Builders of packing lines need a four-axis delta picking robot. It hangs over a conveyor, picks up dry, packed goods, turns them and sets them down in trays. The builders fit their own servos, controller, gripper and guards, so they buy the bare mechanism.

They also keep the lines running under service contracts and pay for each stop. A fitter must be able to change a worn rod at the line with hand tools. No joint may come apart in a collision and drop pieces on the goods. If a drive runs away, its arm must end on a stop of its own. The hall is dry and nothing is washed down. The price should be that of a middle-range machine.

The robot has to fit these neighbours:

- Frame: six M10 screws on a 140 mm circle, two 8 mm dowels 100 mm apart, and an 80 mm square opening in the middle.
- Arm servos: 1 kW, 3 Nm rated and 9 Nm peak; 80 mm pilot, M6 screws on a 100 mm circle, 19 x 40 mm shaft.
- Tool servo: 400 W at 3,000 rpm; 50 mm pilot, M5 screws on a 70 mm circle, 14 x 30 mm shaft.
- Gripper: ISO 9409-1-31.5-4-M5.

| Target | Value |
|---|---|
| Volume | 150 a year |
| Payload, gripper included | 3 kg |
| Working space | 900 mm across, 200 mm high |
| Acceleration with 3 kg | 5 g, upward or sideways |
| Pace with 3 kg | 35 picks a minute, continuously |
| Tool rotation | endless, 6 Nm peak |
| Mounting face to lowest tool position | at most 1,100 mm |
| Mass without motors | at most 30 kg |

---

**What one pick asks of the arms**

1. *Load cases.* Lifting 3 kg at 5 g puts 3 x (5 + 1) x 9.81 = 177 N on the tool; I use 180 N. Sideways at the rim is worse, because one arm then does most of the work. My estimates for one shoulder are 20 Nm at rest, 117 Nm lifting and 193 Nm sideways, with 650 N in one rod. All are still to be tested.

2. *Arm lengths.* The shoulder axes lie 80 mm from the centre. The upper arms are 300 mm long with the elbow pivot 25 mm lower, and the rods are 830 mm. The working space then needs the arms to swing 39° up and 58° down. A 250 mm upper arm with the same rods and space would need 44° and 60°, which leaves nothing before the lower stop. The tool face works between 771 and 971 mm below the mounting face.

3. *Arm gearboxes.* A bought two-stage planetary gearbox of 25:1 turns the servo's 9 Nm into 225 Nm before losses. At 20:1 it would be 180 Nm, less than the 193 Nm needed. The gearbox bears 224 Nm while accelerating. Its flange output carries the arm on its own bearings, so the shoulder needs no others.

4. *Light arms and rods.* The upper arm is a carbon tube, 60 x 56 mm. Even with the full shoulder moment it sees 193,000 / 5,114 mm³ = 38 MPa. An aluminium tube of that size would weigh 195 g instead of 112 g. The rods are 16 x 14 mm carbon tubes: 650 N / 47 mm² = 14 MPa. Buckling decides here. With 60 GPa along the tube it comes at about 1.1 kN, so the rod tubes are ordered with at least that stiffness.

**Turning the goods without a motor on the carrier**

5. *Shaft from the head.* A motor on the carrier would be simple, but the 5:1 gearbox alone weighs 1.4 kg, nearly half the payload. I put it in the middle of the head and drive the tool through two universal joints and a telescope. The distance between the joints runs from 590 mm at the top centre to √(450² + 790²) = 909 mm at the lower rim. That is 319 mm, and the telescope has 384 mm.

6. *Torque path.* The joints bend atan(450 / 590) = 37° in work and can bend 62°. Bending raises the shaft's peak torque to 6 / cos 37° = 7.5 Nm. The ball spline bears 18 Nm and the gearbox 16 Nm. The servo gives 400 W / 314 rad/s x 5 = 6.4 Nm before losses. Both inner yokes lie in one plane, so the two joints' speed errors cancel.

**Twelve joints that must stay shut**

7. *Captive joints.* Ball cups held by springs are cheap and quick to change, but they can pop open in a collision. I use two crossed axes instead: a cross shaft in two 6901 ball bearings, with a fork at each end that holds the rod's eye on a pin. If one rod carries 650 N and its twin nothing, the nearer ball bearing takes 650 x (50 + 28) / 56 = 905 N of its 1,460 N static rating. The needle bearing in the eye has 2,700 / 650 = 4.2 in hand. The rods swing asin(450 / 830) = 33° in work; the forks allow 52°.

**When a drive runs away**

8. *Arm stops.* Upward, a polyurethane buffer on the shoulder hub meets a slanted gusset at 45°. Downward, a tooth on the hub meets a pad under a lug of the gearbox bracket at 60°. I estimate 850 Nm when an arm hits at full speed with the servo still pushing. The hub is therefore 7075. The servo's 225 Nm and its slowing rotor act through the gearbox and together exceed its 224 Nm, so its emergency rating is still to be checked.

9. *Telescope release.* The telescope can run out before the arms reach their stops. A polyurethane ring cushions its end. The clamp that holds the spline is set to hold 1.4 kN and must let go by 1.6 kN. The spline then slides down a guide rod; to put it back, a fitter loosens the clamp and sets it again. Below the clamp the pull can peak at about 3.5 kN, because it must also jerk the spline up to speed. That puts 3.5 / 2 = 1.75 kN in each needle bearing of the lower joint, of about 2.7 x 6.3 / 7.8 = 2.2 kN static, as the pins reach under only 6.3 mm of the 7.8 mm needles; the tool bearing, which a slanting pull also tilts, is still to be worked out. At 1.4 kN on an 8 mm radius the clamp holds 11 Nm, above the 7.5 Nm peak.

**Making 150 a year**

- Head plate, brackets, gussets, centre plate, motor adapters, elbows, forks, crosses and carrier are milled aluminium. Castings would need patterns and would still have to be bored and faced.
- Cross shafts, rod ends, yokes, sleeve, retainer and tool flange start on the lathe. Aluminium parts are anodised, except the painted rating plate.
- 7075 is used for hubs, cross shafts, forks, rod ends, yokes, crosses and the guide rod; 6061 for the other structural aluminium parts.
- Rod pins are 16MnCr5, case-hardened and ground, since needles run on them.
- Buffers and stop pads are milled from polyurethane sheet of 95 Shore A.
- Gearboxes, carbon tubes, bearings, ball spline, seals and screws are bought.

**Building and mending it**

1. Bond rods and upper arms in jigs that set length and twist. Press the needle bearings into the eyes and bond on the washers.
2. Fit the cross shafts in elbows and carrier: one bearing, the shaft with its shims, the second bearing, then the forks.
3. Build each shoulder on its bracket: gearbox, adapter, arm, hub cover.
4. Build both universal joints. Bond the telescope with its inner yokes in one plane, and set the release by a pull test.
5. Put the tool bearing and its retainer into the carrier, and screw the tool flange to the lower joint through the bearing.
6. Dowel the gussets to the head plate and the centre plate to the gussets, fit the fourth gearbox and hang the telescope on it.
7. Dowel on the three shoulders, then pin the rods.

No motor cable moves, because all motors stay on the head. The head plate has an M6 earth thread. Each hub has two M5 threads for an air hose clip; a tool that turns endlessly also needs the builder's own rotary air joint. To change a rod, a fitter takes out two pins with hex keys and fits a complete rod. The spline nut is greased through a nipple.

**Against the brief**

| Target | Verdict |
|---|---|
| 3 kg at 5 g | To be tested; estimated 193 of the gearbox's 224 Nm, and 203 of the servo's 225 Nm with its own rotor; the gearbox's losses, which also cut the 75 Nm below, must be worked in |
| 900 x 200 mm space | Met; 6° left upward, 2° downward, 6 mm in the telescope |
| 35 picks a minute | To be tested; at 40 the estimate is 74 of 75 Nm rated |
| Endless rotation, 6 Nm | Met by the ratings; the servo has the least to spare, but its 6.4 Nm before losses is continuous and the 6 Nm is a peak |
| 1,100 mm | Met, 971 mm |
| 30 kg | Met by estimate, 24 to 26 kg; the first one is to be weighed |
| Frame, servo and gripper faces | Met: six M10 on 140 mm, 8 mm dowels 100 mm apart; pilots of 80 and 50 mm, screws on 100 and 70 mm; ISO 9409-1-31.5-4-M5. The fourth adapter, 70 mm square, stands 35 mm up in the frame's opening, so its servo must be clamped before the robot is hung; the builders must still agree to take the robot down to change it |
| Joints stay shut | To be tested in a collision; each pin is held by a screw with thread locker, and a released spline stays on its guide rod |
| Rod change with hand tools | Met; cross-shaft bearings are pressed in and need a bench |
| Runaway arm ends on its stop | Missed in some poses |
| 150 a year | Not shown; none of the parts made in the shop needs a mould, but machining and assembly hours must be set against the shop's capacity |
| Middle price | Not costed; bought parts and shop hours must be priced before release |

The missed target is a real limit. With another arm more than 20° up, the spline can meet a bracket before the falling arm reaches its pad. The controller must therefore limit the three axes together in work, but that can't hold a drive that has run away. Before release, the shoulders with their brackets and gearboxes must stand further from the telescope, and the carrier's pivots as much further out, or the arms would use up the 2° left before their lower stops; head and carrier grow heavier, so the arms' moments must be worked out again. The universal joints must bend further than 68°, as one arm on its lower stop and two on their upper ones ask about 65° of them, and a stop pad squashed by an estimated 6° adds 3°. The model doesn't have these changes yet: its shoulders and carrier pivots still stand too far in, and its universal joints bend only 62°.

Three more trade-offs remain. The release depends on a clamp screw set by a pull test; repeated pulls must show that it stays between 1.4 and 1.6 kN, or it needs another device. The needle bearings have only washers beside them, so the robot suits dry halls only. The elbow's upper edge, 281 mm out and 30 mm up, rises to (281 + 30) x sin 45° = 220 mm above the shoulder axes, which lie 110 mm under the mounting face, and with the buffer squashed by 6° to 281 x sin 51° + 30 x cos 51° = 237 mm, so the frame must leave each elbow at least 130 mm above that face; the builders haven't confirmed this room yet.

design.py (build123d, millimetres) builds the pieces and their assembly, and ends with product, the parts list, where each made piece names the folder of its shop programs. Its other words: bodies: what moves as one, the first standing still; joins: how the copies of a body hold; joints: a tree, each at 0 in the pose drawn; stops: copies that meet at the end of a range; loops: pins that close a linkage; couples: gears, screws, belts and cables; order: each copy with the way it comes from, and how far; show: about six seconds of the product at work; stands: false if it is held, hung or bolted down; mounted: what a wall, door or bench holds; carries: the load of its use; yearly: how many are made in a year; spec: the ratings, loads, sizes and flows of such a product; tools: tool points with their payload; tolerances: datums, sizes and fits that matter, by piece. Part 1 of 3:

FILE: design.py
"""Four-axis delta picking robot, 900 mm, 3 kg: the bare mechanism, with four open gearbox inputs for the buyer's servos."""

import math

from build123d import *


# Links
ARMS = (0, 120, 240)
SHOULDER_R = 80
UPPER_ARM = 300
ELBOW_DROP = 25
FOREARM = 830
ROD_SPACING = 100
CARRIER_R = 70
ARM_UP, ARM_DOWN = 45, 60
ROD_SWING = 52  # the working space takes 33
UPPER_CROSS_Z = -5  # from the shoulder axes
LOWER_CROSS_Z = 45  # from the carrier's middle
TOOL_ANGLE = -20
ROD_LEAN = math.degrees(math.asin((SHOULDER_R + UPPER_ARM - CARRIER_R) / FOREARM))
CARRIER_Z = -ELBOW_DROP - FOREARM * math.cos(math.radians(ROD_LEAN))

# Fits and fasteners; every screw goes in with medium thread locker
LEAD, FINE_LEAD = 0.5, 0.3  # lead-in chamfers
GLUE_GAP = 0.2  # on the diameter
PITCH = {3: 0.5, 4: 0.7, 5: 0.8, 6: 1.0, 8: 1.25, 10: 1.5}
TAP_DRILL = {3: 2.5, 4: 3.3, 5: 4.2, 6: 5.0, 8: 6.8, 10: 8.5}
CLEAR = {3: 3.4, 4: 4.5, 5: 5.5, 6: 6.6, 8: 9.0}
COUNTERBORE = {4: 8, 5: 10, 6: 11, 8: 15}
CAP_HEAD = {4: 7, 5: 8.5, 6: 10, 8: 13}
HEX_KEY = {3: 2.5, 4: 3, 5: 4, 6: 5, 8: 6}
SUNK_HEAD = 2.24  # ISO 10642, times the thread
DRILL_PAST = 3  # pitches of drilled hole under a thread
DOWEL_D, DOWEL_L, DOWEL_HOLE = 6, 16, 9
DOWEL_PRESS, TRUNNION_PRESS = 0.02, 0.03  # an m6 dowel is pressed into a hole reamed so much under; its other hole is H7
DOWEL_SLOT_L, DOWEL_SLOT_PLAY = 8, 0.03  # a dowel that only clocks a piece stands in a slot, which points at the dowel or pilot that locates it
NEEDLES, CUP_WALL = (6, 10, 9), 0.5  # drawn cup needle bearings: HK0609 in the rod eyes, BK0609 in the yokes
CUP_SEAT_D = NEEDLES[1] - 0.02  # 10 R7, as light alloy needs

# Head; heights from the shoulder axes, plan sizes along and across an arm
HEAD_TOP, HEAD_T = 110, 20  # plate, brackets, gussets and centre plate are screwed together
HEAD_UNDER = HEAD_TOP - HEAD_T
HEAD_EDGE, HEAD_CORNER_R = 89, 3
HEAD_NOTCH_X, HEAD_NOTCH_R = 100, 20
HEAD_KNEE_X, HEAD_KNEE_R = 10, 100
HEAD_BORE = 70
HEAD_SCREW_SINK = 9
CEILING_PCD, CEILING_SCREWS, CEILING_START = 140, 6, 30  # six M10 threads for the buyer's frame
CEILING_DOWEL_D, CEILING_DOWEL_DEPTH = 8, 12
CEILING_DOWELS = [(0, 50), (0, -50)]
EARTH_DEPTH = 12  # M6 for the protective earth in the plate's rear edge, left bare

BRACKET_IN, BRACKET_T, BRACKET_HALF = 50, 25, 60
BRACKET_OUT = BRACKET_IN + BRACKET_T
BRACKET_BEVEL, BRACKET_BEVEL_ANGLE = 3, 30
BRACKET_BEVEL_DEPTH = BRACKET_BEVEL / math.tan(math.radians(BRACKET_BEVEL_ANGLE))
RECESS_D, RECESS_DEPTH, RECESS_TOP = 121, 4, 36
BRACKET_SCREWS_X, BRACKET_DOWELS_X, BRACKET_THREAD = (-18, 18), (-50, 50), 16
TIE_X, TIE_Z, TIE_SINK, TIE_THREAD = 53, 43, 6.5, 13
GAUGE_Z, GAUGE_D = 67.5, 8.5  # the calibration fixture's pin goes in here and rests on the two datum pegs
PEG_X, PEG_D, PEG_STUD_D, PEG_STUD_L, PEG_PRESS = 35, 10, 4, 10, 0.025
BUTTON_L, PEG_L = 4, 14
LABEL_W, LABEL_H, LABEL_T, LABEL_INSET = 47, 34, 0.5, 0.5

CENTRE_TOP, CENTRE_T, CENTRE_EDGE = 50, 14, 55
CENTRE_PLAY, CENTRE_SINK = 0.5, 5.5
CENTRE_NOTCH_R = 5  # a relief for each bracket's corner
TIE_PLAY = 0.03  # lets a bracket pass the dowelled centre plate; its tie screw closes it
GUSSET_W, GUSSET_BACK, GUSSET_NOSE_X, GUSSET_NOSE_R = 25, 45, 86, 25
GUSSET_SCREW_X, GUSSET_FOOT_X, GUSSET_FOOT_THREAD = 57, 50, 12.5
GUSSET_DOWELS = [(GUSSET_FOOT_X, -7.5), (74, 0)]  # the first locates each gusset under the head plate, the second clocks it
FOOT_DOWEL_AT, FOOT_DOWEL_D, FOOT_DOWEL_L, FOOT_DOWEL_HOLE = (GUSSET_FOOT_X, 8), 4, 12, 7  # one in each gusset's foot locates the centre plate

# Arm gearbox: two planetary stages, z from the flange's seat toward the motor
GEAR_FLANGE_D, GEAR_FLANGE_T, GEAR_PCD, GEAR_SCREWS, GEAR_THREAD = 118, 8, 109, 16, 13.5
GEAR_PILOT_D, GEAR_PILOT_L, GEAR_BODY_D, GEAR_L = 90, 19, 92, 67
OUTPUT_D, OUTPUT_L, OUTPUT_PCD, OUTPUT_RECESS_D, OUTPUT_THREAD = 63, 30, 50, 31.5, 10  # ISO 9409-1-50-7-M6
OUTPUT_ANGLES = range(45, 360, 45)
SUN_TEETH, PLANET_TEETH, RING_TEETH, PLANETS = 24, 36, 96, (90, 210, 330)
STAGE = 1 + RING_TEETH / SUN_TEETH
MESH_PLAY = 0.1  # gears are drawn as their pitch cylinders
GEAR_MODULE, GEAR_PIN_D = 0.75, 10
SLOW_STAGE, FAST_STAGE, FAST_DISC = (1, 21), (40.2, 51.8), (35, 40)
MAIN_BEARING, MAIN_BEARINGS_Z = (60, 78, 10), (-11, 23)
MAIN_SEAL, MAIN_SEAL_Z = (OUTPUT_D, 78, 6), -18
INPUT_BEARING, INPUT_BEARING_Z = (30, 47, 9), 54
INPUT_SEAL, INPUT_SEAL_Z = (30, 47, 5), 63.5
INPUT_HUB = dict(d=42, start=71, end=91, bore=19, depth=35, screw=6)
SPIGOT_L, SEAL_PRESS, SEAL_LIP = 2, 0.3, 1.5
# Motor face: 80 mm pilot, four M6 on a 100 mm circle, 19 x 40 shaft
ARM_ADAPTER = dict(side=90, corner=6, length=30, bore=52, spigot=60, pilot=80, pcd=100, thread=6, screw_pcd=84, screw_start=30, plug_x=-15, plug_z=14)
MOTOR_PILOT_DEPTH, ADAPTER_GRIP, ADAPTER_THREAD, PLUG_THREAD = 4, 20, 11.5, 8
MOTOR_THREAD = 2.5  # depth, in diameters

# Fourth gearbox: one planetary stage, z from its seat on the centre plate
TURN_BODY_D, TURN_L, TURN_PILOT_D, TURN_PILOT_L, TURN_PCD, TURN_THREAD = 68, 69, 40, 8, 52, 9
TURN_SHAFT_D, TURN_SHAFT_L = 14, 32.5
TURN_MODULE, TURN_PIN_D, TURN_STAGE, TURN_DISC = 0.5, 7, (34.5, 48.5), (27, 34)
TURN_BEARING, TURN_BEARINGS_Z = (17, 35, 10), (0, 15)
TURN_SEAL, TURN_SEAL_Z = (17, 30, 6), -7
TURN_INPUT_BEARING, TURN_INPUT_BEARING_Z = (20, 37, 9), 54
TURN_INPUT_SEAL, TURN_INPUT_SEAL_Z = (20, 37, 5), 64.5
TURN_HUB = dict(d=34, start=76, end=90, bore=14, depth=26, screw=5)
# Motor face: 50 mm pilot, four M5 on a 70 mm circle, 14 x 30 shaft
TURN_ADAPTER = dict(side=70, corner=2, length=26, bore=40, spigot=46, pilot=50, pcd=70, thread=5, screw_pcd=60, screw_start=10, plug_x=-11, plug_z=14)

# Upper arm; x from the shoulder axis
ARM_TUBE_D, ARM_TUBE_BORE, ARM_TUBE_START, ARM_TUBE_L = 60, 56, 70, 198
ARM_SPIGOT_L, ARM_SPIGOT_BORE, HUB_SPIGOT_DEPTH = 35, 51, 33
HUB_R, HUB_HALF, HUB_CONE = 35, 31, 30
HUB_SEAT = BRACKET_OUT - RECESS_DEPTH - OUTPUT_L
HUB_BOSS_D, HUB_PILOT_L, HUB_PILOT_PLAY = 63, 3, 0.02
HUB_ROOT_R = 1  # where boss and tooth leave the flank
HUB_POCKET_D, HUB_FLOOR, HUB_BORE = 61, 17, 46  # the floor reaches on past the boss into the body, which it carries
HUB_HOSE_HOLES, HUB_HOSE_THREAD = [(50, 20), (50, -20)], 6  # M5 for the buyer's hose clip
COVER_D, COVER_T, COVER_PLAY, COVER_LEAD, COVER_LEAD_ANGLE = 64, 6, 0.2, 0.6, 30
CORD, GROOVE_D, GROOVE_W = 2, 60.8, 2.6  # O-ring 60 x 2, squeezed 20 per cent
PAD_X, PAD_L, PAD_W, PAD_T, PAD_SINK = 39, 38, 20, 12, 2.5
PAD_TOP = HUB_R + PAD_T - PAD_SINK

# Lower stop of each arm: a tooth on the hub meets a pad under a lug of the bracket; x and heights from the shoulder axis as they meet
STOP_NEAR, STOP_FAR, STOP_FACE = -35, -BRACKET_HALF, 7
STOP_W, STOP_PAD_R = 18, 3
STOP_LUG_UNDER, STOP_LUG_TOP = STOP_FACE + PAD_T, CENTRE_TOP - CENTRE_T - CENTRE_PLAY
PILOT_DEPTH = BRACKET_T - RECESS_DEPTH + 0.5  # the gearbox's bore runs out under the lug
TOOTH_TIP, TOOTH_TIP_R, TOOTH_ROOT_R, TOOTH_PLAY = 10, 1.5, 4.2, 1
TOOTH_CLEAR_D, TOOTH_DEPTH = OUTPUT_D + 3, 27  # of its end, round the gearbox's output flange
TOOTH_START, TOOTH_END = BRACKET_IN - STOP_W, BRACKET_IN - TOOTH_PLAY

# Elbow; x from the tube's end
ELBOW_X = UPPER_ARM - ARM_TUBE_START - ARM_TUBE_L
ELBOW_BOSS_R, ELBOW_SLANT, ELBOW_BLEND = 14, 33, 1.5
ELBOW_WEB_X = ELBOW_X - ELBOW_BOSS_R
ELBOW_POCKET_D, ELBOW_FLOOR, ELBOW_POCKET_R = 51, 2, 15
ELBOW_SILL, ELBOW_SILL_SLOPE = 13.5, 3
ELBOW_TAB_W, ELBOW_TAB_Z, ELBOW_TAB_R = 14, 21.5, 4.2

# Cross shafts, forks and rods
LUG_HALF = 30
CROSS_BEARING, CROSS_PROUD, CROSS_BORE = (12, 24, 6), 1, 21  # a 6901 on a shoulder at each end of the bore
CROSS_SEAT_D, CROSS_SEAT_L = CROSS_BEARING[1] - 0.015, CROSS_BEARING[2] - CROSS_PROUD  # 24 N7
RING_FACE = LUG_HALF + CROSS_PROUD  # each fork clamps an inner ring and its shim against the shaft's shoulder
SHIM_T, CLAMP_ROOM = 0.2, 0.3  # the shims are chosen to leave the two bearings no end play; the journal ends short of the ring's face
SHAFT_SHOULDER, SHAFT_HALF = RING_FACE - CROSS_BEARING[2] - SHIM_T, RING_FACE - CLAMP_ROOM
SHAFT_COLLAR_D, SHAFT_WAIST_D = 15, 12
SHAFT_ROOT_R, SHIM_BORE = 0.4, 13  # a shim clears the journal's root and lies flat on the shoulder
SHAFT_PLAY, SHAFT_LEAD, SHAFT_THREAD = 0.01, 0.2, 13
LUG_SEAL = (SHAFT_COLLAR_D, CROSS_BORE, 3)
TONGUE, TONGUE_R, TONGUE_L, TONGUE_PLAY, TONGUE_ROOM = 9, 2.5, 3, 0.03, 0.3
SHAFT_END = RING_FACE + TONGUE_L
FORK_W, FORK_R, FORK_ROOT, FORK_COLLAR_D = 24, 9, 18, 14.5
FORK_THROAT, FORK_LEAD, FORK_LEAD_ANGLE = 10.5, 0.8, 30
FORK_LEAD_L = FORK_LEAD / math.tan(math.radians(FORK_LEAD_ANGLE))
FORK_COLLAR = ROD_SPACING / 2 - RING_FACE
THRUST_WASHER = (15, 6.2, 1)  # bonded to each side of an eye
PIN_D, PIN_PLAY, PIN_HEAD_D, PIN_LAND, PIN_HEAD_PLAY, PIN_KEY, PIN_KEY_DEPTH = NEEDLES[0], 0.01, 12, 0.3, 0.1, 4, 3
PIN_WALL, PIN_SCREW_HOLE, PIN_THREAD, PIN_TIP_D, PIN_TIP_L = 1.5, 4.2, 5.2, 5.6, 1.5
PIN_DRILLED = 6.4  # the tap's hole ends short of the needles' raceway
PIN_FLOOR_D, PIN_FLOOR_L = 5.8, 0.6  # the end of the bore that the reamer doesn't reach
PIN_L = FORK_W - PIN_WALL
PIN_SCREW_L, PIN_SCREW_HEAD, PIN_WASHER, PIN_TAB_W = 6, (7.5, 2.8), (9, 0.5), 2  # diameter and height of the head, and of its washer
ROD_D, ROD_BORE, ROD_END_L, ROD_SPIGOT_L, ROD_SPIGOT_BORE = 16, 14, 41, 25, 10
ROD_TUBE_L = FOREARM - 2 * ROD_END_L
EYE_R, EYE_T, EYE_BACK = 9.5, 10, 8.5
EYE_END_PLAY = 0.3  # along the pin, for the scatter of two moulded washers and their glue
FORK_SLOT = EYE_T + 2 * THRUST_WASHER[2] + EYE_END_PLAY
EYE_FLAT_L, EYE_FLAT_R = 33, 3
NECK, NECK_START, NECK_R, NECK_END, NECK_SWEEP_R = 1.5, 6.5, 3.2, 24, 12

# Carrier and tool flange; z from the cross shafts
RING_D, LUG_R, LUG_GAP, LUG_ROOT_X, LUG_FILLET, LUG_GAP_R, CARRIER_BLEND = 113, 14, 16, 57.5, 7, 4.5, 1.5
WELL_D, WELL_Z, UNDER_Z = 92, -1, -11.5
TOOL_BEARING, TOOL_CLAMP, TOOL_SHOULDER_D = (50, 66, 8), 0.15, 62  # the ring stands proud by more than its width may lack
RETAINER_D, RETAINER_BORE, RETAINER_T, RETAINER_RELIEF, RETAINER_PCD, RETAINER_SCREWS = 84, 56, 4, 0.5, 75, 8
HUB_FLANGE_D, HUB_FLANGE_T, HUB_SPIGOT_L, TOOL_SPIGOT_L, TOOL_PLAY = 54, 5, 5, 2.8, 0.01
# Tool face: ISO 9409-1-31.5-4-M5, centring outside on 40 h8 or inside in 20 H7
TOOL_FACE_Z, TOOL_D, TOOL_D_PLAY, TOOL_STEP, TOOL_PCD, TOOL_RECESS_D, TOOL_RECESS_DEPTH, TOOL_BORE = -21, 40, 0.02, 3, 31.5, 20, 4, 12
TOOL_THREADS, TOOL_THREAD, TOOL_PIN_ANGLE, TOOL_PIN_D, TOOL_PIN_L = (0, 90, 180, 270), 8, 45, 5, 10
TOOL_SCREWS, TOOL_SCREW_PCD, TOOL_SINK_D, TOOL_SINK, TOOL_SCREW_THREAD = (135, 225, 315), 30, 7.5, 4.5, 11

# Universal joints; z from the cross toward each yoke's hub
YOKE_D, YOKE_GAP = 44, 22
UPPER_EARS, LOWER_EARS = (8, 22), (10, 23)  # radius and throat: both joints bend 62 degrees
EAR_INSIDE, EAR_CROWN = 6.5, 5  # from the pins' axis to the chamfers on an ear's inner edges and on its tip
YOKE_WASHER, CROSS_END_PLAY = (16, 10.2, 1), 0.3  # bonded inside each ear, round its cup's mouth; the washers centre the cross and take its thrust
CROSS_W, CROSS_T, CROSS_CORNER = YOKE_GAP - 2 * YOKE_WASHER[2] - CROSS_END_PLAY, 12, 4
TRUNNION_R = DOWEL_D / 2  # all four trunnions are pressed in until they stop on a pin through the cross's middle
TRUNNION_L, TRUNNION_ROOM = 15, 1  # a trunnion ends short of its cup's floor, which bears no thrust
CUP_BACK = TRUNNION_R + TRUNNION_L + TRUNNION_ROOM + CUP_WALL  # the circlips behind the cups hold them in
CUP_MOUTH = CUP_BACK - NEEDLES[2]
CUP_CLIP = dict(t=1, groove=10.4, width=1.1, ring=1.4, lug=3.2, gap=2.9, hole=1.2)  # DIN 472
CUP_GROOVE_TOP = CUP_BACK + CUP_CLIP["t"]
CUP_LEAD = 0.8  # at the crown of an ear; a quarter of it is left at the sides
CLAMP_L, CLAMP_CUT_Z, CLAMP_CUT_W, CLAMP_SLIT_Z, CLAMP_SLIT_W = 39, 25, 2, 26.7, 2.5
CLAMP_SCREW_Z, CLAMP_SCREW_R, CLAMP_SEAT, CLAMP_HINGE = 33, 12, 6, 5
YOKE_PIN_D, YOKE_PIN_L, SHAFT_YOKE_BORE = 4, 40, 12  # a cross pin through each clamp
TUBE_YOKE_D, TUBE_YOKE_L, TUBE_YOKE_FLARE, TUBE_YOKE_SOCKET, TUBE_YOKE_FLOOR, VENT_D = 32, 79, (13, 35), 32, 25.5, 4
TOOL_YOKE_BORE, TOOL_YOKE_FLOOR, TOOL_YOKE_PIN_HOLE = 22, 28, 6

# Telescope: a preloaded ball spline carries the tool's torque
SPLINE_D, SPLINE_BORE, SPLINE_TOP, SPLINE_L, SPLINE_THREAD = 16, 8, 24, 478, 17
SPLINE_BALL, SPLINE_TRACK, SPLINE_GAP, SPLINE_ROW_L = 3, 0.9, 0.4, 40  # each row of balls is drawn as its envelope
# Overload release: the shaft yoke's screw is tightened in steps, to 3 or 4 Nm, until its clamp holds a pull of 1.4 kN; it lets the spline go by 1.6 kN.
# So set, the clamp doesn't slip under the tool's torque, and the spline stays on its cross pin.
# Once let go, the spline leaves the pin and slides down a guide rod in its bore until the arms are on their own stops
GUIDE_D, GUIDE_L, GUIDE_HOLE = 7.5, 220, 4.1
NUT_D, NUT_L, NUT_SINK, NUT_KEY_W, NUT_KEY_L, NUT_KEY_SINK, NUT_KEY_ROOM = 31, 50, 4, 3.5, 17.5, 2, 0.2
NUT_OIL_GROOVE, NUT_OIL_HOLE = (3, 0.5), 2
NUT_CLIP = dict(t=1.2, groove=32.7, width=1.3, ring=3.2, lug=5.2, gap=6, hole=2.5)  # DIN 472
TELE_TUBE_D, TELE_TUBE_BORE, TELE_TUBE_L = 28, 25, 375
SLEEVE_D, SLEEVE_L, SLEEVE_NECK_D, SLEEVE_CONE, SLEEVE_SOCKET, SLEEVE_BORE = 44, 100, 35, (25, 39), 30, 26
SLEEVE_VENTS, SLEEVE_VENT_D, SLEEVE_VENT_Z = 6, 3, 43
NUT_SCREW_Z, NUT_SCREW_L = 57, 6  # locks the nut on its key; the keyway runs out in its hole
NIPPLE_HEX, NIPPLE_HEAD, NIPPLE_L, NIPPLE_SPOT_D, NIPPLE_SPOT = 7, 3, 5, 9, 0.5  # over the nut's oil groove
# End of the stroke: a collar keeps the spline in its nut, and a polyurethane ring cushions the pull that works the release
STOP_WASHER, STOP_WASHER_PLAY = (30, 17, 3), 0.2
STOP_RING, STOP_RING_GRIP = (22, SPLINE_D, 22), 0.5
COLLAR_D, COLLAR_T, COLLAR_STUD_L, COLLAR_RELIEF_D, COLLAR_RELIEF_L = 23, 3, 14, 8, 3
NUT_TOP = SLEEVE_L - NUT_SINK
NUT_Z, NUT_MID = NUT_TOP - NUT_L, NUT_TOP - NUT_L / 2
STOP_Z = NUT_Z - STOP_WASHER[2]
TUBE_BOTTOM = CARRIER_Z + LOWER_CROSS_Z + TUBE_YOKE_L - TUBE_YOKE_SOCKET
SLEEVE_BOTTOM = TUBE_BOTTOM + TELE_TUBE_L - SLEEVE_SOCKET
SPLINE_TIP = UPPER_CROSS_Z - SPLINE_TOP - SPLINE_L

UP = (Align.CENTER, Align.CENTER, Align.MIN)
DOWN = (Align.CENTER, Align.CENTER, Align.MAX)
X, Y, Z, BACK_X, BACK_Y, BACK_Z = (1, 0, 0), (0, 1, 0), (0, 0, 1), (-1, 0, 0), (0, -1, 0), (0, 0, -1)


def polar(radius, angle):
    return radius * math.cos(math.radians(angle)), radius * math.sin(math.radians(angle))


def turned_by(point, angle):
    c, s = polar(1, angle)
    return point[0] * c - point[1] * s, point[0] * s + point[1] * c


def circle_of(diameter, count, start=0):
    return [polar(diameter / 2, start + 360 * k / count) for k in range(count)]


def facing(origin, normal):
    """The mouth of a hole on a face that looks along normal."""
    return Plane(origin, z_dir=normal).location


def top(z):
    return Pos(0, 0, z)


def underside(z):
    return Pos(0, 0, z) * Rot(0, 180, 0)


def from_below(points, z):
    return [Pos(x, y) * underside(z) for x, y in points]


def from_above(points, z):
    return [Pos(x, y, z) for x, y in points]


def outline(points, plane=Plane.XY):
    """A face through points; a third number rounds that corner."""
    with BuildSketch(plane) as sketch:
        Polygon(*[p[:2] for p in points], align=None)
        for x, y, radius in (p for p in points if len(p) == 3):
            fillet(sketch.vertices().sort_by_distance((x, y, 0))[0], radius)
    return sketch.sketch


def half_section(points):
    """The half section of a round piece about z, from (diameter, z) points."""
    return outline([(d / 2, z) for d, z in points], Plane.XZ)


def drilled(diameter, depth):
    Cylinder(diameter / 2, depth, align=DOWN, mode=Mode.SUBTRACT)


def countersunk(diameter):
    Cone(0, diameter / 2, diameter / 2, align=DOWN, mode=Mode.SUBTRACT)


def seat(diameter, depth, lead=LEAD):
    """A bore that something fits, with its lead-in."""
    drilled(diameter, depth)
    if depth > diameter / 2:
        countersunk(diameter + 2 * lead)
    else:
        Cone(diameter / 2 - lead, diameter / 2 + lead, 2 * lead, align=DOWN, mode=Mode.SUBTRACT)


def dowel_slot(mouth, lead=0):
    """Along x of its mouth's plane."""
    with BuildSketch(mouth) as sketch:
        SlotOverall(DOWEL_SLOT_L + 2 * lead, DOWEL_D + DOWEL_SLOT_PLAY + 2 * lead)
    return sketch.sketch


def slotted(mouth):
    """A dowel's slot, with its lead-in."""
    extrude(dowel_slot(mouth), -DOWEL_HOLE, mode=Mode.SUBTRACT)
    extrude(dowel_slot(mouth, LEAD), -LEAD, taper=45, mode=Mode.SUBTRACT)


def tapped(size, depth):
    """A blind thread, with the tap drill's room under it."""
    drilled(size, depth)
    drilled(TAP_DRILL[size], depth + DRILL_PAST * PITCH[size])


def counterbored(size, sink, depth):
    drilled(COUNTERBORE[size], sink)
    drilled(CLEAR[size], depth)


def hex_socket(across, depth, z):
    with BuildSketch(Plane.XY.offset(z)) as socket:
        RegularPolygon(across / 2, 6, major_radius=False)
    extrude(socket.sketch, -depth, mode=Mode.SUBTRACT)


def rounded_square(side, radius, plane=Plane.XY):
    with BuildSketch(plane) as sketch:
        RectangleRounded(side, side, radius)
    return sketch.sketch


# Head

BRACKET_MID = -BRACKET_IN - BRACKET_T / 2
HEAD_SCREWS = [turned_by(p, a) for a in ARMS for p in [*((SHOULDER_R + x, BRACKET_MID) for x in BRACKET_SCREWS_X), (GUSSET_SCREW_X, 0)]]
DOWEL_PAIRS = [[(SHOULDER_R + x, BRACKET_MID) for x in BRACKET_DOWELS_X], GUSSET_DOWELS]  # of one wing: the inner dowel has a round hole, the outer a slot
HEAD_DOWELS = [turned_by(p, a) for a in ARMS for pair in DOWEL_PAIRS for p in pair]
HEAD_DOWEL_HOLES, HEAD_DOWEL_SLOTS = HEAD_DOWELS[::2], HEAD_DOWELS[1::2]
HEAD_SLOT_MOUTHS = [Plane(slot, x_dir=Vector(slot) - Vector(hole), z_dir=BACK_Z) for hole, slot in zip(HEAD_DOWEL_HOLES, HEAD_DOWEL_SLOTS)]
EARTH = (*turned_by((SHOULDER_R, -HEAD_EDGE), ARMS[1]), HEAD_T / 2), (*turned_by((0, -1), ARMS[1]), 0)


def head_outline():
    tip = SHOULDER_R + BRACKET_HALF
    wing = [(HEAD_KNEE_X, -HEAD_EDGE, HEAD_KNEE_R), (tip, -HEAD_EDGE, HEAD_CORNER_R), (tip, -BRACKET_IN - BRACKET_BEVEL_DEPTH),
            (tip - BRACKET_BEVEL, -BRACKET_IN), (HEAD_NOTCH_X, -BRACKET_IN, HEAD_NOTCH_R)]
    return outline([(*turned_by(p, a), *p[2:]) for a in ARMS for p in wing])


def make_head_plate():
    with BuildPart() as plate:
        extrude(head_outline(), HEAD_T)
        with Locations(top(HEAD_T)):
            seat(HEAD_BORE, HEAD_T)
            with Locations(*HEAD_SCREWS):
                counterbored(8, HEAD_SCREW_SINK, HEAD_T)
            with PolarLocations(CEILING_PCD / 2, CEILING_SCREWS, CEILING_START):
                drilled(10, HEAD_T)
            with Locations(*CEILING_DOWELS):
                seat(CEILING_DOWEL_D, CEILING_DOWEL_DEPTH)
        with Locations(facing(*EARTH)):
            tapped(6, EARTH_DEPTH)
        with Locations(*from_below(HEAD_DOWEL_HOLES, 0)):
            seat(DOWEL_D, DOWEL_HOLE)
        for mouth in HEAD_SLOT_MOUTHS:
            slotted(mouth)
    return plate.part


def bracket_outline():
    with BuildSketch() as sketch:
        Circle(BRACKET_HALF)
        Rectangle(2 * BRACKET_HALF, HEAD_UNDER, align=(Align.CENTER, Align.MIN))
    return sketch.sketch


def bracket_recess(past=10):
    with BuildSketch() as sketch:
        Circle(RECESS_D / 2)
        with Locations((0, RECESS_TOP)):
            Rectangle(2 * (BRACKET_HALF + past), RECESS_TOP + BRACKET_HALF + past, align=(Align.CENTER, Align.MAX))
    return sketch.sketch


def stop_lug_outline(plane=Plane.XY):
    return outline([(STOP_FAR, STOP_LUG_UNDER), (STOP_NEAR, STOP_LUG_UNDER), (STOP_NEAR, STOP_LUG_TOP), (STOP_FAR, STOP_LUG_TOP)], plane)


def make_bracket():
    """Origin on the gearbox's axis in the outer face; y is up."""
    with BuildPart() as bracket:
        extrude(bracket_outline(), -BRACKET_T)
        extrude(bracket_recess(), -RECESS_DEPTH, mode=Mode.SUBTRACT)
        extrude(stop_lug_outline(Plane.XY.offset(-BRACKET_T)), STOP_W, BACK_Z)
        bevel = [(-BRACKET_BEVEL, 0), (BRACKET_BEVEL, 0), (BRACKET_BEVEL, 2 * BRACKET_BEVEL_DEPTH)]
        extrude(outline([(BRACKET_HALF + x, z - BRACKET_T) for x, z in bevel], Plane.XZ), HEAD_UNDER, both=True, mode=Mode.SUBTRACT)
        with Locations(top(-RECESS_DEPTH)):
            seat(GEAR_PILOT_D, PILOT_DEPTH)
            with PolarLocations(GEAR_PCD / 2, GEAR_SCREWS):
                tapped(5, GEAR_THREAD)
        with Locations((-TIE_X, TIE_Z), (TIE_X, TIE_Z)):
            counterbored(6, TIE_SINK, BRACKET_T)
        with Locations((0, GAUGE_Z)):
            drilled(GAUGE_D, BRACKET_T)
        with Locations(*from_below([(-PEG_X, GAUGE_Z), (PEG_X, GAUGE_Z)], -BRACKET_T)):
            seat(PEG_STUD_D, BRACKET_T)
        with Locations(*[facing((x, HEAD_UNDER, -BRACKET_T / 2), (0, 1, 0)) for x in BRACKET_SCREWS_X]):
            tapped(8, BRACKET_THREAD)
        with Locations(*[facing((x, HEAD_UNDER, -BRACKET_T / 2), (0, 1, 0)) for x in BRACKET_DOWELS_X]):
            seat(DOWEL_D - DOWEL_PRESS, DOWEL_HOLE)
    return bracket.part


CENTRE_TIES = [((*turned_by((SHOULDER_R - TIE_X, TIE_PLAY - BRACKET_IN), a), TIE_Z - CENTRE_TOP), (*turned_by((0, -1), a), 0)) for a in ARMS]
CENTRE_FEET = [polar(GUSSET_FOOT_X, a) for a in ARMS]
CENTRE_DOWELS = [turned_by(FOOT_DOWEL_AT, a) for a in ARMS]


def centre_outline():
    back = SHOULDER_R - BRACKET_HALF - CENTRE_PLAY
    c, s = polar(1, ARMS[1])
    side = [(back, (back * c - CENTRE_EDGE) / s), (back, TIE_PLAY - BRACKET_IN), (CENTRE_EDGE, TIE_PLAY - BRACKET_IN)]
    with BuildSketch() as sketch:
        Polygon(*[turned_by(p, a) for a in ARMS for p in side], align=None)
        with Locations(*[turned_by((back, TIE_PLAY - BRACKET_IN - CENTRE_NOTCH_R), a) for a in ARMS]):
            Circle(CENTRE_NOTCH_R, mode=Mode.SUBTRACT)
    return sketch.sketch


def make_centre_plate():
    """Ties the three brackets and carries the fourth gearbox; origin in its top face."""
    with BuildPart() as plate:
        extrude(centre_outline(), -CENTRE_T)
        seat(TURN_PILOT_D, CENTRE_T)
        with Locations(*from_below(circle_of(TURN_PCD, 4, 45), -CENTRE_T)):
            counterbored(5, CENTRE_SINK, CENTRE_T)
        with Locations(*CENTRE_FEET):
            drilled(CLEAR[5], CENTRE_T)
        with Locations(*CENTRE_DOWELS):
            seat(FOOT_DOWEL_D, CENTRE_T, FINE_LEAD)
        with Locations(*[facing(*tie) for tie in CENTRE_TIES]):
            tapped(6, TIE_THREAD)
    return plate.part


def gusset_outline():
    """Its slanted face is the arm's upper stop: the buffer lies flat on it."""
    c, s = polar(1, ARM_UP)
    foot, nose = SHOULDER_R + (CENTRE_TOP * c - PAD_TOP) / s, (PAD_TOP + (GUSSET_NOSE_X - SHOULDER_R) * s) / c
    return outline([(GUSSET_BACK, CENTRE_TOP), (foot, CENTRE_TOP), (GUSSET_NOSE_X, nose, GUSSET_NOSE_R), (GUSSET_NOSE_X, HEAD_UNDER), (GUSSET_BACK, HEAD_UNDER)])


GUSSET_TOP_DOWELS = [(x, HEAD_UNDER, -y) for x, y in GUSSET_DOWELS]
GUSSET_FOOT_DOWEL = (FOOT_DOWEL_AT[0], CENTRE_TOP, -FOOT_DOWEL_AT[1])


def make_gusset():
    """Origin on the robot's axis at the height of the shoulders; y is up."""
    with BuildPart() as gusset:
        extrude(gusset_outline(), GUSSET_W / 2, both=True)
        with Locations(facing((GUSSET_SCREW_X, HEAD_UNDER, 0), (0, 1, 0))):
            tapped(8, BRACKET_THREAD)
        with Locations(*[facing(mouth, (0, 1, 0)) for mouth in GUSSET_TOP_DOWELS]):
            seat(DOWEL_D - DOWEL_PRESS, DOWEL_HOLE)
        with Locations(facing((GUSSET_FOOT_X, CENTRE_TOP, 0), (0, -1, 0))):
            tapped(5, GUSSET_FOOT_THREAD)
        with Locations(facing(GUSSET_FOOT_DOWEL, (0, -1, 0))):
            seat(FOOT_DOWEL_D - DOWEL_PRESS, FOOT_DOWEL_HOLE, FINE_LEAD)
    return gusset.part


def peg_profile(length):
    stud = PEG_STUD_D + PEG_PRESS
    return [(stud - 2 * LEAD, -PEG_STUD_L), (stud, LEAD - PEG_STUD_L), (stud, 0), (PEG_D, 0), (PEG_D, length - LEAD), (PEG_D - 2 * LEAD, length)]


def make_datum_peg(length=PEG_L):
    with BuildPart() as peg:
        revolve(half_section([(0, -PEG_STUD_L), *peg_profile(length), (0, length)]), Axis.Z)
    return peg.part


def make_datum_button():
    return make_datum_peg(BUTTON_L)


def label_outline():
    with BuildSketch() as sketch:
        with Locations((LABEL_INSET - BRACKET_HALF, HEAD_UNDER - LABEL_INSET)):
            Rectangle(LABEL_W, LABEL_H, align=(Align.MIN, Align.MAX))
        Circle(RECESS_D / 2, mode=Mode.SUBTRACT)
    return sketch.sketch


def make_rating_plate():
    with BuildPart() as plate:
        extrude(label_outline(), LABEL_T)
    return plate.part


def adapter_outline(size):
    with BuildSketch() as sketch:
        Rectangle(size["side"], size["side"])
        chamfer(sketch.vertices(), size["corner"])
    return sketch.sketch


def adapter_plug(size):
    """Where the key reaches the clamping screw."""
    return (size["plug_x"], -size["side"] / 2, size["plug_z"]), (0, -1, 0)


def make_motor_adapter(size=ARM_ADAPTER):
    length = size["length"]
    with BuildPart() as adapter:
        extrude(adapter_outline(size), length)
        with Locations(top(length)):
            drilled(size["bore"], length)
            seat(size["pilot"], MOTOR_PILOT_DEPTH)
            with PolarLocations(size["pcd"] / 2, 4, 45):
                tapped(size["thread"], MOTOR_THREAD * size["thread"])
            with PolarLocations(size["screw_pcd"] / 2, 4, size["screw_start"]):
                counterbored(4, length - ADAPTER_GRIP, length)
        with Locations(underside(0)):
            seat(size["spigot"], SPIGOT_L + LEAD)
        with Locations(facing(*adapter_plug(size))):
            drilled(PLUG_THREAD, size["side"] / 2)
            countersunk(SUNK_HEAD * PLUG_THREAD)
    return adapter.part


def make_turn_adapter():
    return make_motor_adapter(TURN_ADAPTER)


# Upper arm

def arm_spigot(start, way):
    """Outside of the spigot that is bonded into the arm's tube, as (diameter, length) points."""
    d = ARM_TUBE_BORE - GLUE_GAP
    return [(d, start), (d, start + way * (ARM_SPIGOT_L - LEAD)), (d - 2 * LEAD, start + way * ARM_SPIGOT_L)]


def hub_outline(plane=Plane.XY, length=ARM_TUBE_START):
    with BuildSketch(plane) as sketch:
        Circle(HUB_R)
        Rectangle(length, 2 * HUB_R, align=(Align.MIN, Align.CENTER))
    return sketch.sketch


def pad_outline(play=0, plane=Plane.XY):
    with BuildSketch(plane) as sketch:
        with Locations((PAD_X, 0)):
            SlotOverall(PAD_L + play, PAD_W + play)
    return sketch.sketch


def tooth_outline(plane=Plane.XY, with_boss=True):
    """The stop's tooth, its back tangent to the hub's boss; or only its end, which reaches on past the gearbox's output flange."""
    r, heel = HUB_BOSS_D / 2, (STOP_FAR, STOP_FACE - TOOTH_TIP)
    touch = polar(r, math.degrees(math.atan2(heel[1], heel[0]) + math.acos(r / math.hypot(*heel))))
    with BuildSketch(Plane(plane.location * Rot(0, 0, ARM_DOWN))) as sketch:
        Polygon((0, STOP_FACE), (STOP_FAR, STOP_FACE), heel, touch, align=None)
        Circle(r)
        for corner, radius in (((STOP_FAR, STOP_FACE), TOOTH_TIP_R), ((-r, STOP_FACE), TOOTH_ROOT_R)):
            fillet(sketch.vertices().sort_by_distance((*corner, 0))[0], radius)
        if not with_boss:
            Circle(TOOTH_CLEAR_D / 2, mode=Mode.SUBTRACT)
            with Locations((0, STOP_FACE - TOOTH_DEPTH)):
                Rectangle(2 * HUB_BOSS_D, HUB_BOSS_D, align=(Align.CENTER, Align.MAX), mode=Mode.SUBTRACT)
    return sketch.sketch


HUB_FLOOR_Y = HUB_FLOOR - HUB_SEAT
HUB_SLOT_MOUTH = Plane((OUTPUT_PCD / 2, -HUB_SEAT, 0), x_dir=X, z_dir=BACK_Y)  # for the dowel in the H7 hole of the gearbox's flange


def make_shoulder_hub():
    """Origin on the shoulder axis in the arm's middle plane; the gearbox is at -y."""
    tip, flare = ARM_TUBE_START + ARM_SPIGOT_L, ARM_TUBE_START * math.tan(math.radians(HUB_CONE))
    with BuildPart() as hub:
        extrude(hub_outline(Plane.XZ), HUB_HALF, both=True)
        revolve(outline([(ARM_TUBE_START, ARM_TUBE_D / 2), (ARM_TUBE_START, ARM_TUBE_D / 2 + flare), (0, ARM_TUBE_D / 2 + flare)]), Axis.X, mode=Mode.SUBTRACT)
        revolve(outline([(ARM_TUBE_START, 0), *((x, d / 2) for d, x in arm_spigot(ARM_TUBE_START, 1)), (tip, 0)]), Axis.X)
        flank = Plane.XZ.offset(HUB_HALF)
        extrude(tooth_outline(flank), HUB_SEAT - HUB_HALF, BACK_Y)
        extrude(tooth_outline(flank) - hub_outline(flank), TOOTH_START - HUB_HALF, BACK_Y, mode=Mode.SUBTRACT)
        rim = hub.faces().filter_by(Plane.XZ).sort_by(Axis.Y)[-2].edges()
        fillet(rim.filter_by(lambda e: math.hypot((e @ 0.5).X, (e @ 0.5).Z) < HUB_R - 0.1), HUB_ROOT_R)
        extrude(tooth_outline(Plane.XZ.offset(HUB_SEAT), with_boss=False), TOOTH_END - HUB_SEAT, BACK_Y)
        pilot, end = OUTPUT_RECESS_D - HUB_PILOT_PLAY, -HUB_SEAT - HUB_PILOT_L
        revolve(outline([(0, -HUB_SEAT), (0, end), (pilot / 2 - LEAD, end), (pilot / 2, end + LEAD), (pilot / 2, -HUB_SEAT)]), Axis.Y)
        with Locations(facing((0, HUB_HALF, 0), (0, 1, 0))):
            drilled(HUB_POCKET_D, HUB_HALF - HUB_FLOOR_Y)
            drilled(COVER_D, COVER_T)
            Cone(COVER_D / 2 - COVER_LEAD, COVER_D / 2 + COVER_LEAD, 2 * COVER_LEAD / math.tan(math.radians(COVER_LEAD_ANGLE)), align=DOWN, mode=Mode.SUBTRACT)
        with Locations(facing((tip, 0, 0), (1, 0, 0))):
            drilled(HUB_BORE, tip)
            drilled(ARM_SPIGOT_BORE, HUB_SPIGOT_DEPTH)
        with Locations(*[facing((x, HUB_FLOOR_Y, z), (0, 1, 0)) for x, z in (polar(OUTPUT_PCD / 2, a) for a in OUTPUT_ANGLES)]):
            drilled(CLEAR[6], HUB_FLOOR)
        slotted(HUB_SLOT_MOUTH)
        with Locations(*[facing((x, HUB_HALF, z), (0, 1, 0)) for x, z in HUB_HOSE_HOLES]):
            tapped(5, HUB_HOSE_THREAD)
        for side in (1, -1):
            extrude(pad_outline(GLUE_GAP, Plane.XY.offset(side * HUB_R)), -side * PAD_SINK, mode=Mode.SUBTRACT)
    return hub.part


def make_hub_cover():
    """An O-ring holds it in the hub and is no seal: the M5 hole vents the arm, and takes a screw to pull the cover out."""
    d, near, far = COVER_D - COVER_PLAY, (GROOVE_W - COVER_T) / 2, (-GROOVE_W - COVER_T) / 2
    with BuildPart() as cover:
        revolve(half_section([(5, 0), (d, 0), (d, near), (GROOVE_D, near), (GROOVE_D, far), (d, far), (d, LEAD - COVER_T), (d - 2 * LEAD, -COVER_T), (5, -COVER_T)]), Axis.Z)
    return cover.part


def make_buffer():
    with BuildPart() as pad:
        extrude(pad_outline(), PAD_T)
    return pad.part


def make_stop_pad():
    """Bonded under the bracket's lug and to its inner face."""
    with BuildPart() as pad:
        with BuildSketch():
            RectangleRounded(STOP_NEAR - STOP_FAR, STOP_W, STOP_PAD_R)
        extrude(amount=PAD_T)
    return pad.part


ELBOW_SOLE = -ELBOW_DROP - ELBOW_BOSS_R
ELBOW_HEEL = -ARM_TUBE_D / 2 - 0.2  # the boss's back is round from just under the tube


def elbow_side(plane=Plane.XY, back=0):
    """The slanted face and the front of the cross boss, seen along the cross shaft."""
    r, (c, s) = ARM_TUBE_D / 2 + ELBOW_BLEND, polar(1, ELBOW_SLANT)
    touch = (ELBOW_X + ELBOW_BOSS_R * c, ELBOW_BOSS_R * s - ELBOW_DROP)
    crown = (touch[0] - (r - touch[1]) * s / c, r)
    with BuildSketch(plane) as sketch:
        with BuildLine():
            Polyline(touch, crown, (back, r), (back, ELBOW_SOLE), (ELBOW_X, ELBOW_SOLE))
            ThreePointArc((ELBOW_X, ELBOW_SOLE), (ELBOW_X + ELBOW_BOSS_R, -ELBOW_DROP), touch)
        make_face()
    return sketch.sketch


def elbow_pocket(plane=Plane.XY):
    """The hollow seen along the arm: round, with a sill over the cross shaft and a tab at the top."""
    r, rise = ELBOW_POCKET_D / 2, ELBOW_POCKET_D * math.tan(math.radians(ELBOW_SILL_SLOPE))
    with BuildSketch(plane) as sketch:
        Circle(r)
        Polygon((-2 * r, rise - ELBOW_SILL), (-2 * r, -2 * r), (2 * r, -2 * r), (2 * r, rise - ELBOW_SILL), (0, -ELBOW_SILL), align=None, mode=Mode.SUBTRACT)
        fillet(sketch.vertices().filter_by(lambda v: v.Y < -1), ELBOW_POCKET_R)
        Polygon((-ELBOW_TAB_W / 2, ELBOW_TAB_Z), (ELBOW_TAB_W / 2, ELBOW_TAB_Z), (ELBOW_TAB_W, r), (-ELBOW_TAB_W, r), align=None, mode=Mode.SUBTRACT)
        fillet(sketch.vertices().filter_by(lambda v: v.Y > ELBOW_TAB_Z + 0.1), ELBOW_TAB_R)
    return sketch.sketch


def make_elbow():
    """Origin on the tube's axis at its end."""
    r, reach = ARM_TUBE_D / 2, ELBOW_X + ELBOW_BOSS_R
    with BuildPart() as elbow:
        with BuildSketch(Plane.YZ):
            Circle(r)
            Rectangle(2 * LUG_HALF, 2 * r, align=(Align.CENTER, Align.MAX))
        extrude(amount=reach + 1)
        extrude(elbow_side(Plane.XZ), 2 * r, both=True, mode=Mode.INTERSECT)
        fillet(elbow.edges().filter_by(lambda e: e.center().X > 1 and abs(e.center().Y) > 1 and abs(e.center().Z) > 1), ELBOW_BLEND)
        with BuildSketch(Plane.YZ):
            Rectangle(4 * r, 2 * r, align=(Align.CENTER, Align.MAX))
            Circle(r, mode=Mode.SUBTRACT)
        extrude(amount=ELBOW_WEB_X, mode=Mode.SUBTRACT)
        with BuildSketch(Plane.XZ):
            with Locations((ELBOW_X, ELBOW_HEEL)):
                Rectangle(ELBOW_X, ELBOW_BOSS_R, align=(Align.MAX, Align.MAX))
            with Locations((ELBOW_X, -ELBOW_DROP)):
                Circle(ELBOW_BOSS_R, mode=Mode.SUBTRACT)
        extrude(amount=2 * r, both=True, mode=Mode.SUBTRACT)
        revolve(outline([(0, 0), *((x, d / 2) for d, x in arm_spigot(0, -1)), (-ARM_SPIGOT_L, 0)]), Axis.X)
        extrude(elbow_pocket(Plane.YZ.offset(ELBOW_FLOOR / 2)), reach, mode=Mode.SUBTRACT)
        with Locations(facing((-ARM_SPIGOT_L, 0, 0), (-1, 0, 0))):
            drilled(ARM_SPIGOT_BORE, ARM_SPIGOT_L - ELBOW_FLOOR / 2)
        with Locations(*[facing((ELBOW_X, side * LUG_HALF, -ELBOW_DROP), (0, side, 0)) for side in (1, -1)]):
            seat(CROSS_SEAT_D, CROSS_SEAT_L, FINE_LEAD)
            drilled(CROSS_BORE, LUG_HALF)
    return elbow.part


# Cross shafts, forks and rods

def cross_shaft_profile():
    """One half, from the journal's end to the waist; the collar carries the lug's seal."""
    journal, step = CROSS_BEARING[0] - SHAFT_PLAY, (SHAFT_COLLAR_D - SHAFT_WAIST_D) / 2
    return [(journal - 2 * SHAFT_LEAD, SHAFT_HALF), (journal, SHAFT_HALF - SHAFT_LEAD), (journal, SHAFT_SHOULDER), (SHAFT_COLLAR_D - 2 * FINE_LEAD, SHAFT_SHOULDER),
            (SHAFT_COLLAR_D, SHAFT_SHOULDER - FINE_LEAD), (SHAFT_COLLAR_D, LUG_GAP / 2), (SHAFT_WAIST_D, LUG_GAP / 2 - step)]


def make_cross_shaft():
    half = [(0, SHAFT_HALF), *cross_shaft_profile()]
    with BuildPart() as shaft:
        revolve(half_section([*half, *((d, -z) for d, z in reversed(half))]), Axis.Z)
        shoulders = shaft.faces().filter_by(lambda face: abs(abs(face.center().Z) - SHAFT_SHOULDER) < 0.01)
        fillet([face.inner_wires()[0].edge() for face in shoulders], SHAFT_ROOT_R)
        extrude(rounded_square(TONGUE - TONGUE_PLAY, TONGUE_R), SHAFT_END, both=True)
        chamfer([e for e in shaft.edges() if abs(e.center().Z) > SHAFT_END - 0.01], FINE_LEAD)
        with Locations(top(SHAFT_END), underside(-SHAFT_END)):
            tapped(5, SHAFT_THREAD)
    return shaft.part


def fork_outline(plane=Plane.XY, root=FORK_ROOT):
    with BuildSketch(plane) as sketch:
        Circle(FORK_R)
        Rectangle(root, 2 * FORK_R, align=(Align.MAX, Align.CENTER))
    return sketch.sketch


FORK_SLOPE = math.tan(math.radians(90 - ROD_SWING))
FORK_SILL = FORK_THROAT * FORK_SLOPE - NECK / math.sin(math.radians(ROD_SWING))

def make_fork():
    """Origin in the middle of the rod's pin, which lies along x; the cross shaft is at -y. The slot's two slopes let the rod swing."""
    with BuildPart() as fork:
        extrude(fork_outline(Plane.YZ), FORK_W / 2, both=True)
        slope = [(-FORK_THROAT, FORK_SILL), (-FORK_THROAT - FORK_R, FORK_SILL + FORK_R * FORK_SLOPE), (2 * FORK_R, FORK_SILL + FORK_R * FORK_SLOPE)]
        extrude(outline([*slope, *((y, -z) for y, z in reversed(slope))], Plane.YZ), FORK_SLOT / 2, both=True, mode=Mode.SUBTRACT)
        mouth = [(FORK_SLOT / 2, FORK_R - FORK_LEAD_L), (FORK_SLOT / 2 + 2 * FORK_LEAD, FORK_R + FORK_LEAD_L)]
        extrude(outline([*mouth, *((-x, y) for x, y in reversed(mouth))]), FORK_R, both=True, mode=Mode.SUBTRACT)
        with Locations(facing((0, -FORK_ROOT, 0), (0, -1, 0))):
            Cylinder(FORK_COLLAR_D / 2, FORK_COLLAR - FORK_ROOT, align=UP)
        extrude(rounded_square(TONGUE, TONGUE_R, Plane.XZ.offset(FORK_COLLAR)), -TONGUE_L - TONGUE_ROOM, mode=Mode.SUBTRACT)
        chamfer(fork.faces().sort_by(Axis.Y)[0].inner_wires()[0].edges(), FINE_LEAD)
        with Locations(facing((0, -FORK_THROAT, 0), (0, 1, 0))):
            drilled(CLEAR[5], FORK_ROOT)
            countersunk(SUNK_HEAD * 5)
        with Locations(facing((-FORK_W / 2, 0, 0), (-1, 0, 0))):
            drilled(PIN_D, PIN_L - PIN_FLOOR_L)
            drilled(PIN_FLOOR_D, PIN_L)
            drilled(PIN_SCREW_HOLE, FORK_W)
            countersunk(PIN_HEAD_D + 2 * (PIN_LAND + PIN_HEAD_PLAY))
    return fork.part


def rod_pin_profile():
    d = PIN_D - PIN_PLAY
    return [(PIN_HEAD_D, 0), (PIN_HEAD_D, -PIN_LAND), (d, -PIN_LAND - (PIN_HEAD_D - d) / 2), (d, PIN_TIP_L - PIN_L), (PIN_TIP_D, -PIN_L)]


def make_rod_pin():
    """The needles' hard, ground raceway. Its screw clamps its end on the floor in the far ear; the head stays free, so the ears aren't squeezed."""
    with BuildPart() as pin:
        revolve(half_section([(0, 0), *rod_pin_profile(), (0, -PIN_L)]), Axis.Z)
        hex_socket(PIN_KEY, PIN_KEY_DEPTH, 0)
        drilled(PIN_KEY, PIN_KEY_DEPTH + 1)
        with Locations(underside(-PIN_L)):
            drilled(4, PIN_THREAD)
            drilled(TAP_DRILL[4], PIN_DRILLED)
    return pin.part


def rod_spigot_profile():
    d, end = ROD_BORE - GLUE_GAP, ROD_END_L + ROD_SPIGOT_L
    return [(ROD_D, ROD_END_L), (d, ROD_END_L), (d, end - LEAD), (d - 2 * LEAD, end)]


def neck_relief(plane=Plane.XY):
    """The scallop that lets the rod swing toward its twin."""
    far = ROD_D + NECK_SWEEP_R
    return outline([(-NECK, NECK_START, NECK_R), (-NECK, NECK_END + NECK_SWEEP_R, NECK_SWEEP_R), (-far, NECK_END + NECK_SWEEP_R), (-far, NECK_START)], plane)


def make_rod_end():
    """Origin in the middle of the eye, whose axis is x; the spigot points to +z."""
    end = ROD_END_L + ROD_SPIGOT_L
    with BuildPart() as rod_end:
        revolve(half_section([(0, 0), (ROD_D, 0), *rod_spigot_profile(), (0, end)]), Axis.Z)
        Sphere(EYE_R)
        for side in (1, -1):
            flat = [(side * EYE_T / 2, -2 * EYE_R), (side * EYE_T / 2, EYE_FLAT_L, EYE_FLAT_R), (side * ROD_D, EYE_FLAT_L), (side * ROD_D, -2 * EYE_R)]
            extrude(outline(flat, Plane.XZ), ROD_D, both=True, mode=Mode.SUBTRACT)
        extrude(neck_relief(Plane.YZ), ROD_D, both=True, mode=Mode.SUBTRACT)
        split(bisect_by=Plane.XZ.offset(-EYE_BACK))
        with Locations(*[facing((side * EYE_T / 2, 0, 0), (side, 0, 0)) for side in (1, -1)]):
            seat(CUP_SEAT_D, EYE_T, FINE_LEAD)
        with Locations(top(end)):
            drilled(ROD_SPIGOT_BORE, ROD_SPIGOT_L)
    return rod_end.part


# Carrier

TOOL_BEARING_Z = WELL_Z - TOOL_BEARING[2]


def carrier_outline():
    tip = CARRIER_R + LUG_R
    with BuildSketch() as sketch:
        Circle(RING_D / 2)
        with PolarLocations(0, len(ARMS)):
            Rectangle(tip, 2 * LUG_HALF, align=(Align.MIN, Align.CENTER))
        fillet(sketch.vertices().filter_by(lambda v: abs(math.hypot(v.X, v.Y) - RING_D / 2) < 0.01), LUG_FILLET)
        with PolarLocations(LUG_ROOT_X, len(ARMS)):
            RectangleRounded(tip, LUG_GAP, LUG_GAP_R, align=(Align.MIN, Align.CENTER), mode=Mode.SUBTRACT)
    return sketch.sketch


def make_carrier():
    with BuildPart() as carrier:
        extrude(carrier_outline(), LUG_R, both=True)
        for angle in ARMS:
            with BuildSketch(Plane.XZ.rotated((0, 0, angle))):
                with Locations((CARRIER_R, 0)):
                    Rectangle(2 * LUG_R, 4 * LUG_R, align=(Align.MIN, Align.CENTER))
                    Circle(LUG_R, mode=Mode.SUBTRACT)
            extrude(amount=LUG_HALF + 1, both=True, mode=Mode.SUBTRACT)
        fillet(carrier.edges().filter_by(Axis.Z, reverse=True).filter_by(lambda e: abs(e.length - LUG_HALF + LUG_GAP / 2) > 0.01), CARRIER_BLEND)
        with Locations(*[Rot(0, 0, a) * facing((CARRIER_R, side * LUG_HALF, 0), (0, side, 0)) for a in ARMS for side in (1, -1)]):
            seat(CROSS_SEAT_D, CROSS_SEAT_L, FINE_LEAD)
            drilled(CROSS_BORE, LUG_HALF)
        with Locations(top(LUG_R)):
            seat(WELL_D, LUG_R - WELL_Z + TOOL_CLAMP)
            drilled(TOOL_SHOULDER_D, 2 * LUG_R)
        with Locations(top(WELL_Z - TOOL_CLAMP)):
            seat(TOOL_BEARING[1], TOOL_BEARING[2] - TOOL_CLAMP)
            with PolarLocations(RETAINER_PCD / 2, RETAINER_SCREWS):
                drilled(3, 2 * LUG_R)
        with Locations(underside(-LUG_R)):
            drilled(WELL_D, LUG_R + UNDER_Z)
    return carrier.part


def make_retainer():
    """Clamps the tool bearing's outer ring and shields its balls."""
    with BuildPart() as ring:
        revolve(half_section([(RETAINER_D, 0), (RETAINER_D, RETAINER_T - LEAD), (RETAINER_D - 2 * LEAD, RETAINER_T), (RETAINER_BORE, RETAINER_T),
                              (RETAINER_BORE, RETAINER_RELIEF), (TOOL_SHOULDER_D, RETAINER_RELIEF), (TOOL_SHOULDER_D, 0)]), Axis.Z)
        with Locations(*from_above(circle_of(RETAINER_PCD, RETAINER_SCREWS), RETAINER_T)):
            drilled(CLEAR[3], RETAINER_T)
            countersunk(SUNK_HEAD * 3)
    return ring.part


TOOL_SHOULDER = TOOL_BEARING_Z - TOOL_FACE_Z
TOOL_L = TOOL_SHOULDER + TOOL_SPIGOT_L
TOOL_PIN_AT = polar(TOOL_PCD / 2, TOOL_PIN_ANGLE)
TOOL_SCREWS_AT = [polar(TOOL_SCREW_PCD / 2, a) for a in TOOL_SCREWS]
TOOL_THREADS_AT = [polar(TOOL_PCD / 2, a) for a in TOOL_THREADS]


def tool_flange_profile():
    spigot, rim = TOOL_BEARING[0] - TOOL_PLAY, TOOL_D - TOOL_D_PLAY
    return [(rim - 2 * FINE_LEAD, 0), (rim, FINE_LEAD), (rim, TOOL_SHOULDER - TOOL_STEP), (HUB_FLANGE_D, TOOL_SHOULDER - TOOL_STEP), (HUB_FLANGE_D, TOOL_SHOULDER),
            (spigot, TOOL_SHOULDER), (spigot, TOOL_L - LEAD), (spigot - 2 * LEAD, TOOL_L)]


def make_tool_flange():
    """Origin in the tool face."""
    with BuildPart() as flange:
        revolve(half_section([(TOOL_BORE, 0), *tool_flange_profile(), (TOOL_BORE, TOOL_L)]), Axis.Z)
        with Locations(underside(0)):
            seat(TOOL_RECESS_D, TOOL_RECESS_DEPTH, FINE_LEAD)
        with Locations(*from_below(TOOL_THREADS_AT, 0)):
            tapped(5, TOOL_THREAD)
        with Locations(*from_below(TOOL_SCREWS_AT, 0)):
            drilled(TOOL_SINK_D, TOOL_SINK)
            drilled(CLEAR[4], TOOL_L)
        with Locations(*from_below([TOOL_PIN_AT], 0)):
            seat(TOOL_PIN_D, TOOL_L)
    return flange.part


# Universal joints and telescope

def ear_tip(ears):
    return -ears[0] - LEAD


def ear_outline(ears, side):
    """An ear seen along the yoke, on the pins' axis x; its inner edges are chamfered to pass the other yoke's."""
    radius, inner, outer = ears[0], YOKE_GAP / 2, YOKE_D / 2 + 1
    half = [(inner, EAR_INSIDE), (inner + radius - EAR_INSIDE, radius), (outer, radius)]
    return [(side * x, side * y) for x, y in [*half, *((x, -y) for x, y in reversed(half))]][::-1]


def cut_ears(angle, ears):
    """Leaves two ears with their cup seats and circlip grooves; the axis of their pins lies at angle from x."""
    (radius, throat), tip = ears, ear_tip(ears)
    across = Plane.YZ.rotated((0, 0, angle))
    with BuildSketch(Plane.XY.offset(throat).rotated((0, 0, angle))) as waste:
        Circle(YOKE_D)
        for side in (1, -1):
            Polygon(*ear_outline(ears, side), align=None, mode=Mode.SUBTRACT)
    extrude(waste.sketch, YOKE_D, BACK_Z, mode=Mode.SUBTRACT)
    with BuildSketch(across) as beyond:
        Rectangle(YOKE_D, YOKE_D, align=(Align.CENTER, Align.MAX))
        Circle(radius, mode=Mode.SUBTRACT)
    extrude(beyond.sketch, YOKE_D, both=True, mode=Mode.SUBTRACT)
    revolve(half_section([(YOKE_D + 2, 1 - EAR_CROWN), (YOKE_D + 2 * (tip + EAR_CROWN), tip), (YOKE_D + 2, tip)]), Axis.Z, mode=Mode.SUBTRACT)
    for side in (across.location, across.location * underside(0)):
        with Locations(side * top(YOKE_D / 2)):
            seat(CUP_SEAT_D, YOKE_D / 2, CUP_LEAD)
        with Locations(side * top(CUP_GROOVE_TOP)):
            drilled(CUP_CLIP["groove"], CUP_CLIP["width"])


def cut_clamp():
    """Frees half of the hub's end as a clamp, open at +y and slit on to a thin hinge; both ears, on y, stay backed by the other half.
    Screw and cross pin come from +x; the pin slides through the clamp and is pressed into the hub."""
    with Locations((0, 0, CLAMP_CUT_Z)):
        Box(YOKE_D, 2 * YOKE_D, CLAMP_CUT_W, align=(Align.MIN, Align.CENTER, Align.MIN), mode=Mode.SUBTRACT)
    with BuildSketch(Plane.XY.offset(CLAMP_SLIT_Z)) as slit:
        with Locations((0, CLAMP_HINGE)):
            SlotOverall(YOKE_D, CLAMP_SLIT_W, rotation=90)
    extrude(slit.sketch, CLAMP_L, mode=Mode.SUBTRACT)
    with Locations(facing((YOKE_D / 2, CLAMP_SCREW_R, CLAMP_SCREW_Z), X)):
        counterbored(5, YOKE_D / 2 - CLAMP_SEAT, YOKE_D / 2)
        drilled(5, YOKE_D)
    with Locations(facing(*radially(YOKE_D, 0, CLAMP_SCREW_Z))):
        seat(YOKE_PIN_D, YOKE_D / 2)
        drilled(YOKE_PIN_D - DOWEL_PRESS, YOKE_D)


def clamp_yoke_profile():
    return [(YOKE_D, ear_tip(UPPER_EARS)), (YOKE_D, CLAMP_L - LEAD), (YOKE_D - 2 * LEAD, CLAMP_L)]


def make_drive_yoke():
    """Clamped on the fourth gearbox's shaft; the cross pin goes through both, and holds the yoke against turning and pulling."""
    with BuildPart() as yoke:
        revolve(half_section([(0, ear_tip(UPPER_EARS)), *clamp_yoke_profile(), (0, CLAMP_L)]), Axis.Z)
        cut_ears(90, UPPER_EARS)
        with Locations(top(CLAMP_L)):
            seat(TURN_SHAFT_D, CLAMP_L - UPPER_EARS[1])
        cut_clamp()
    return yoke.part
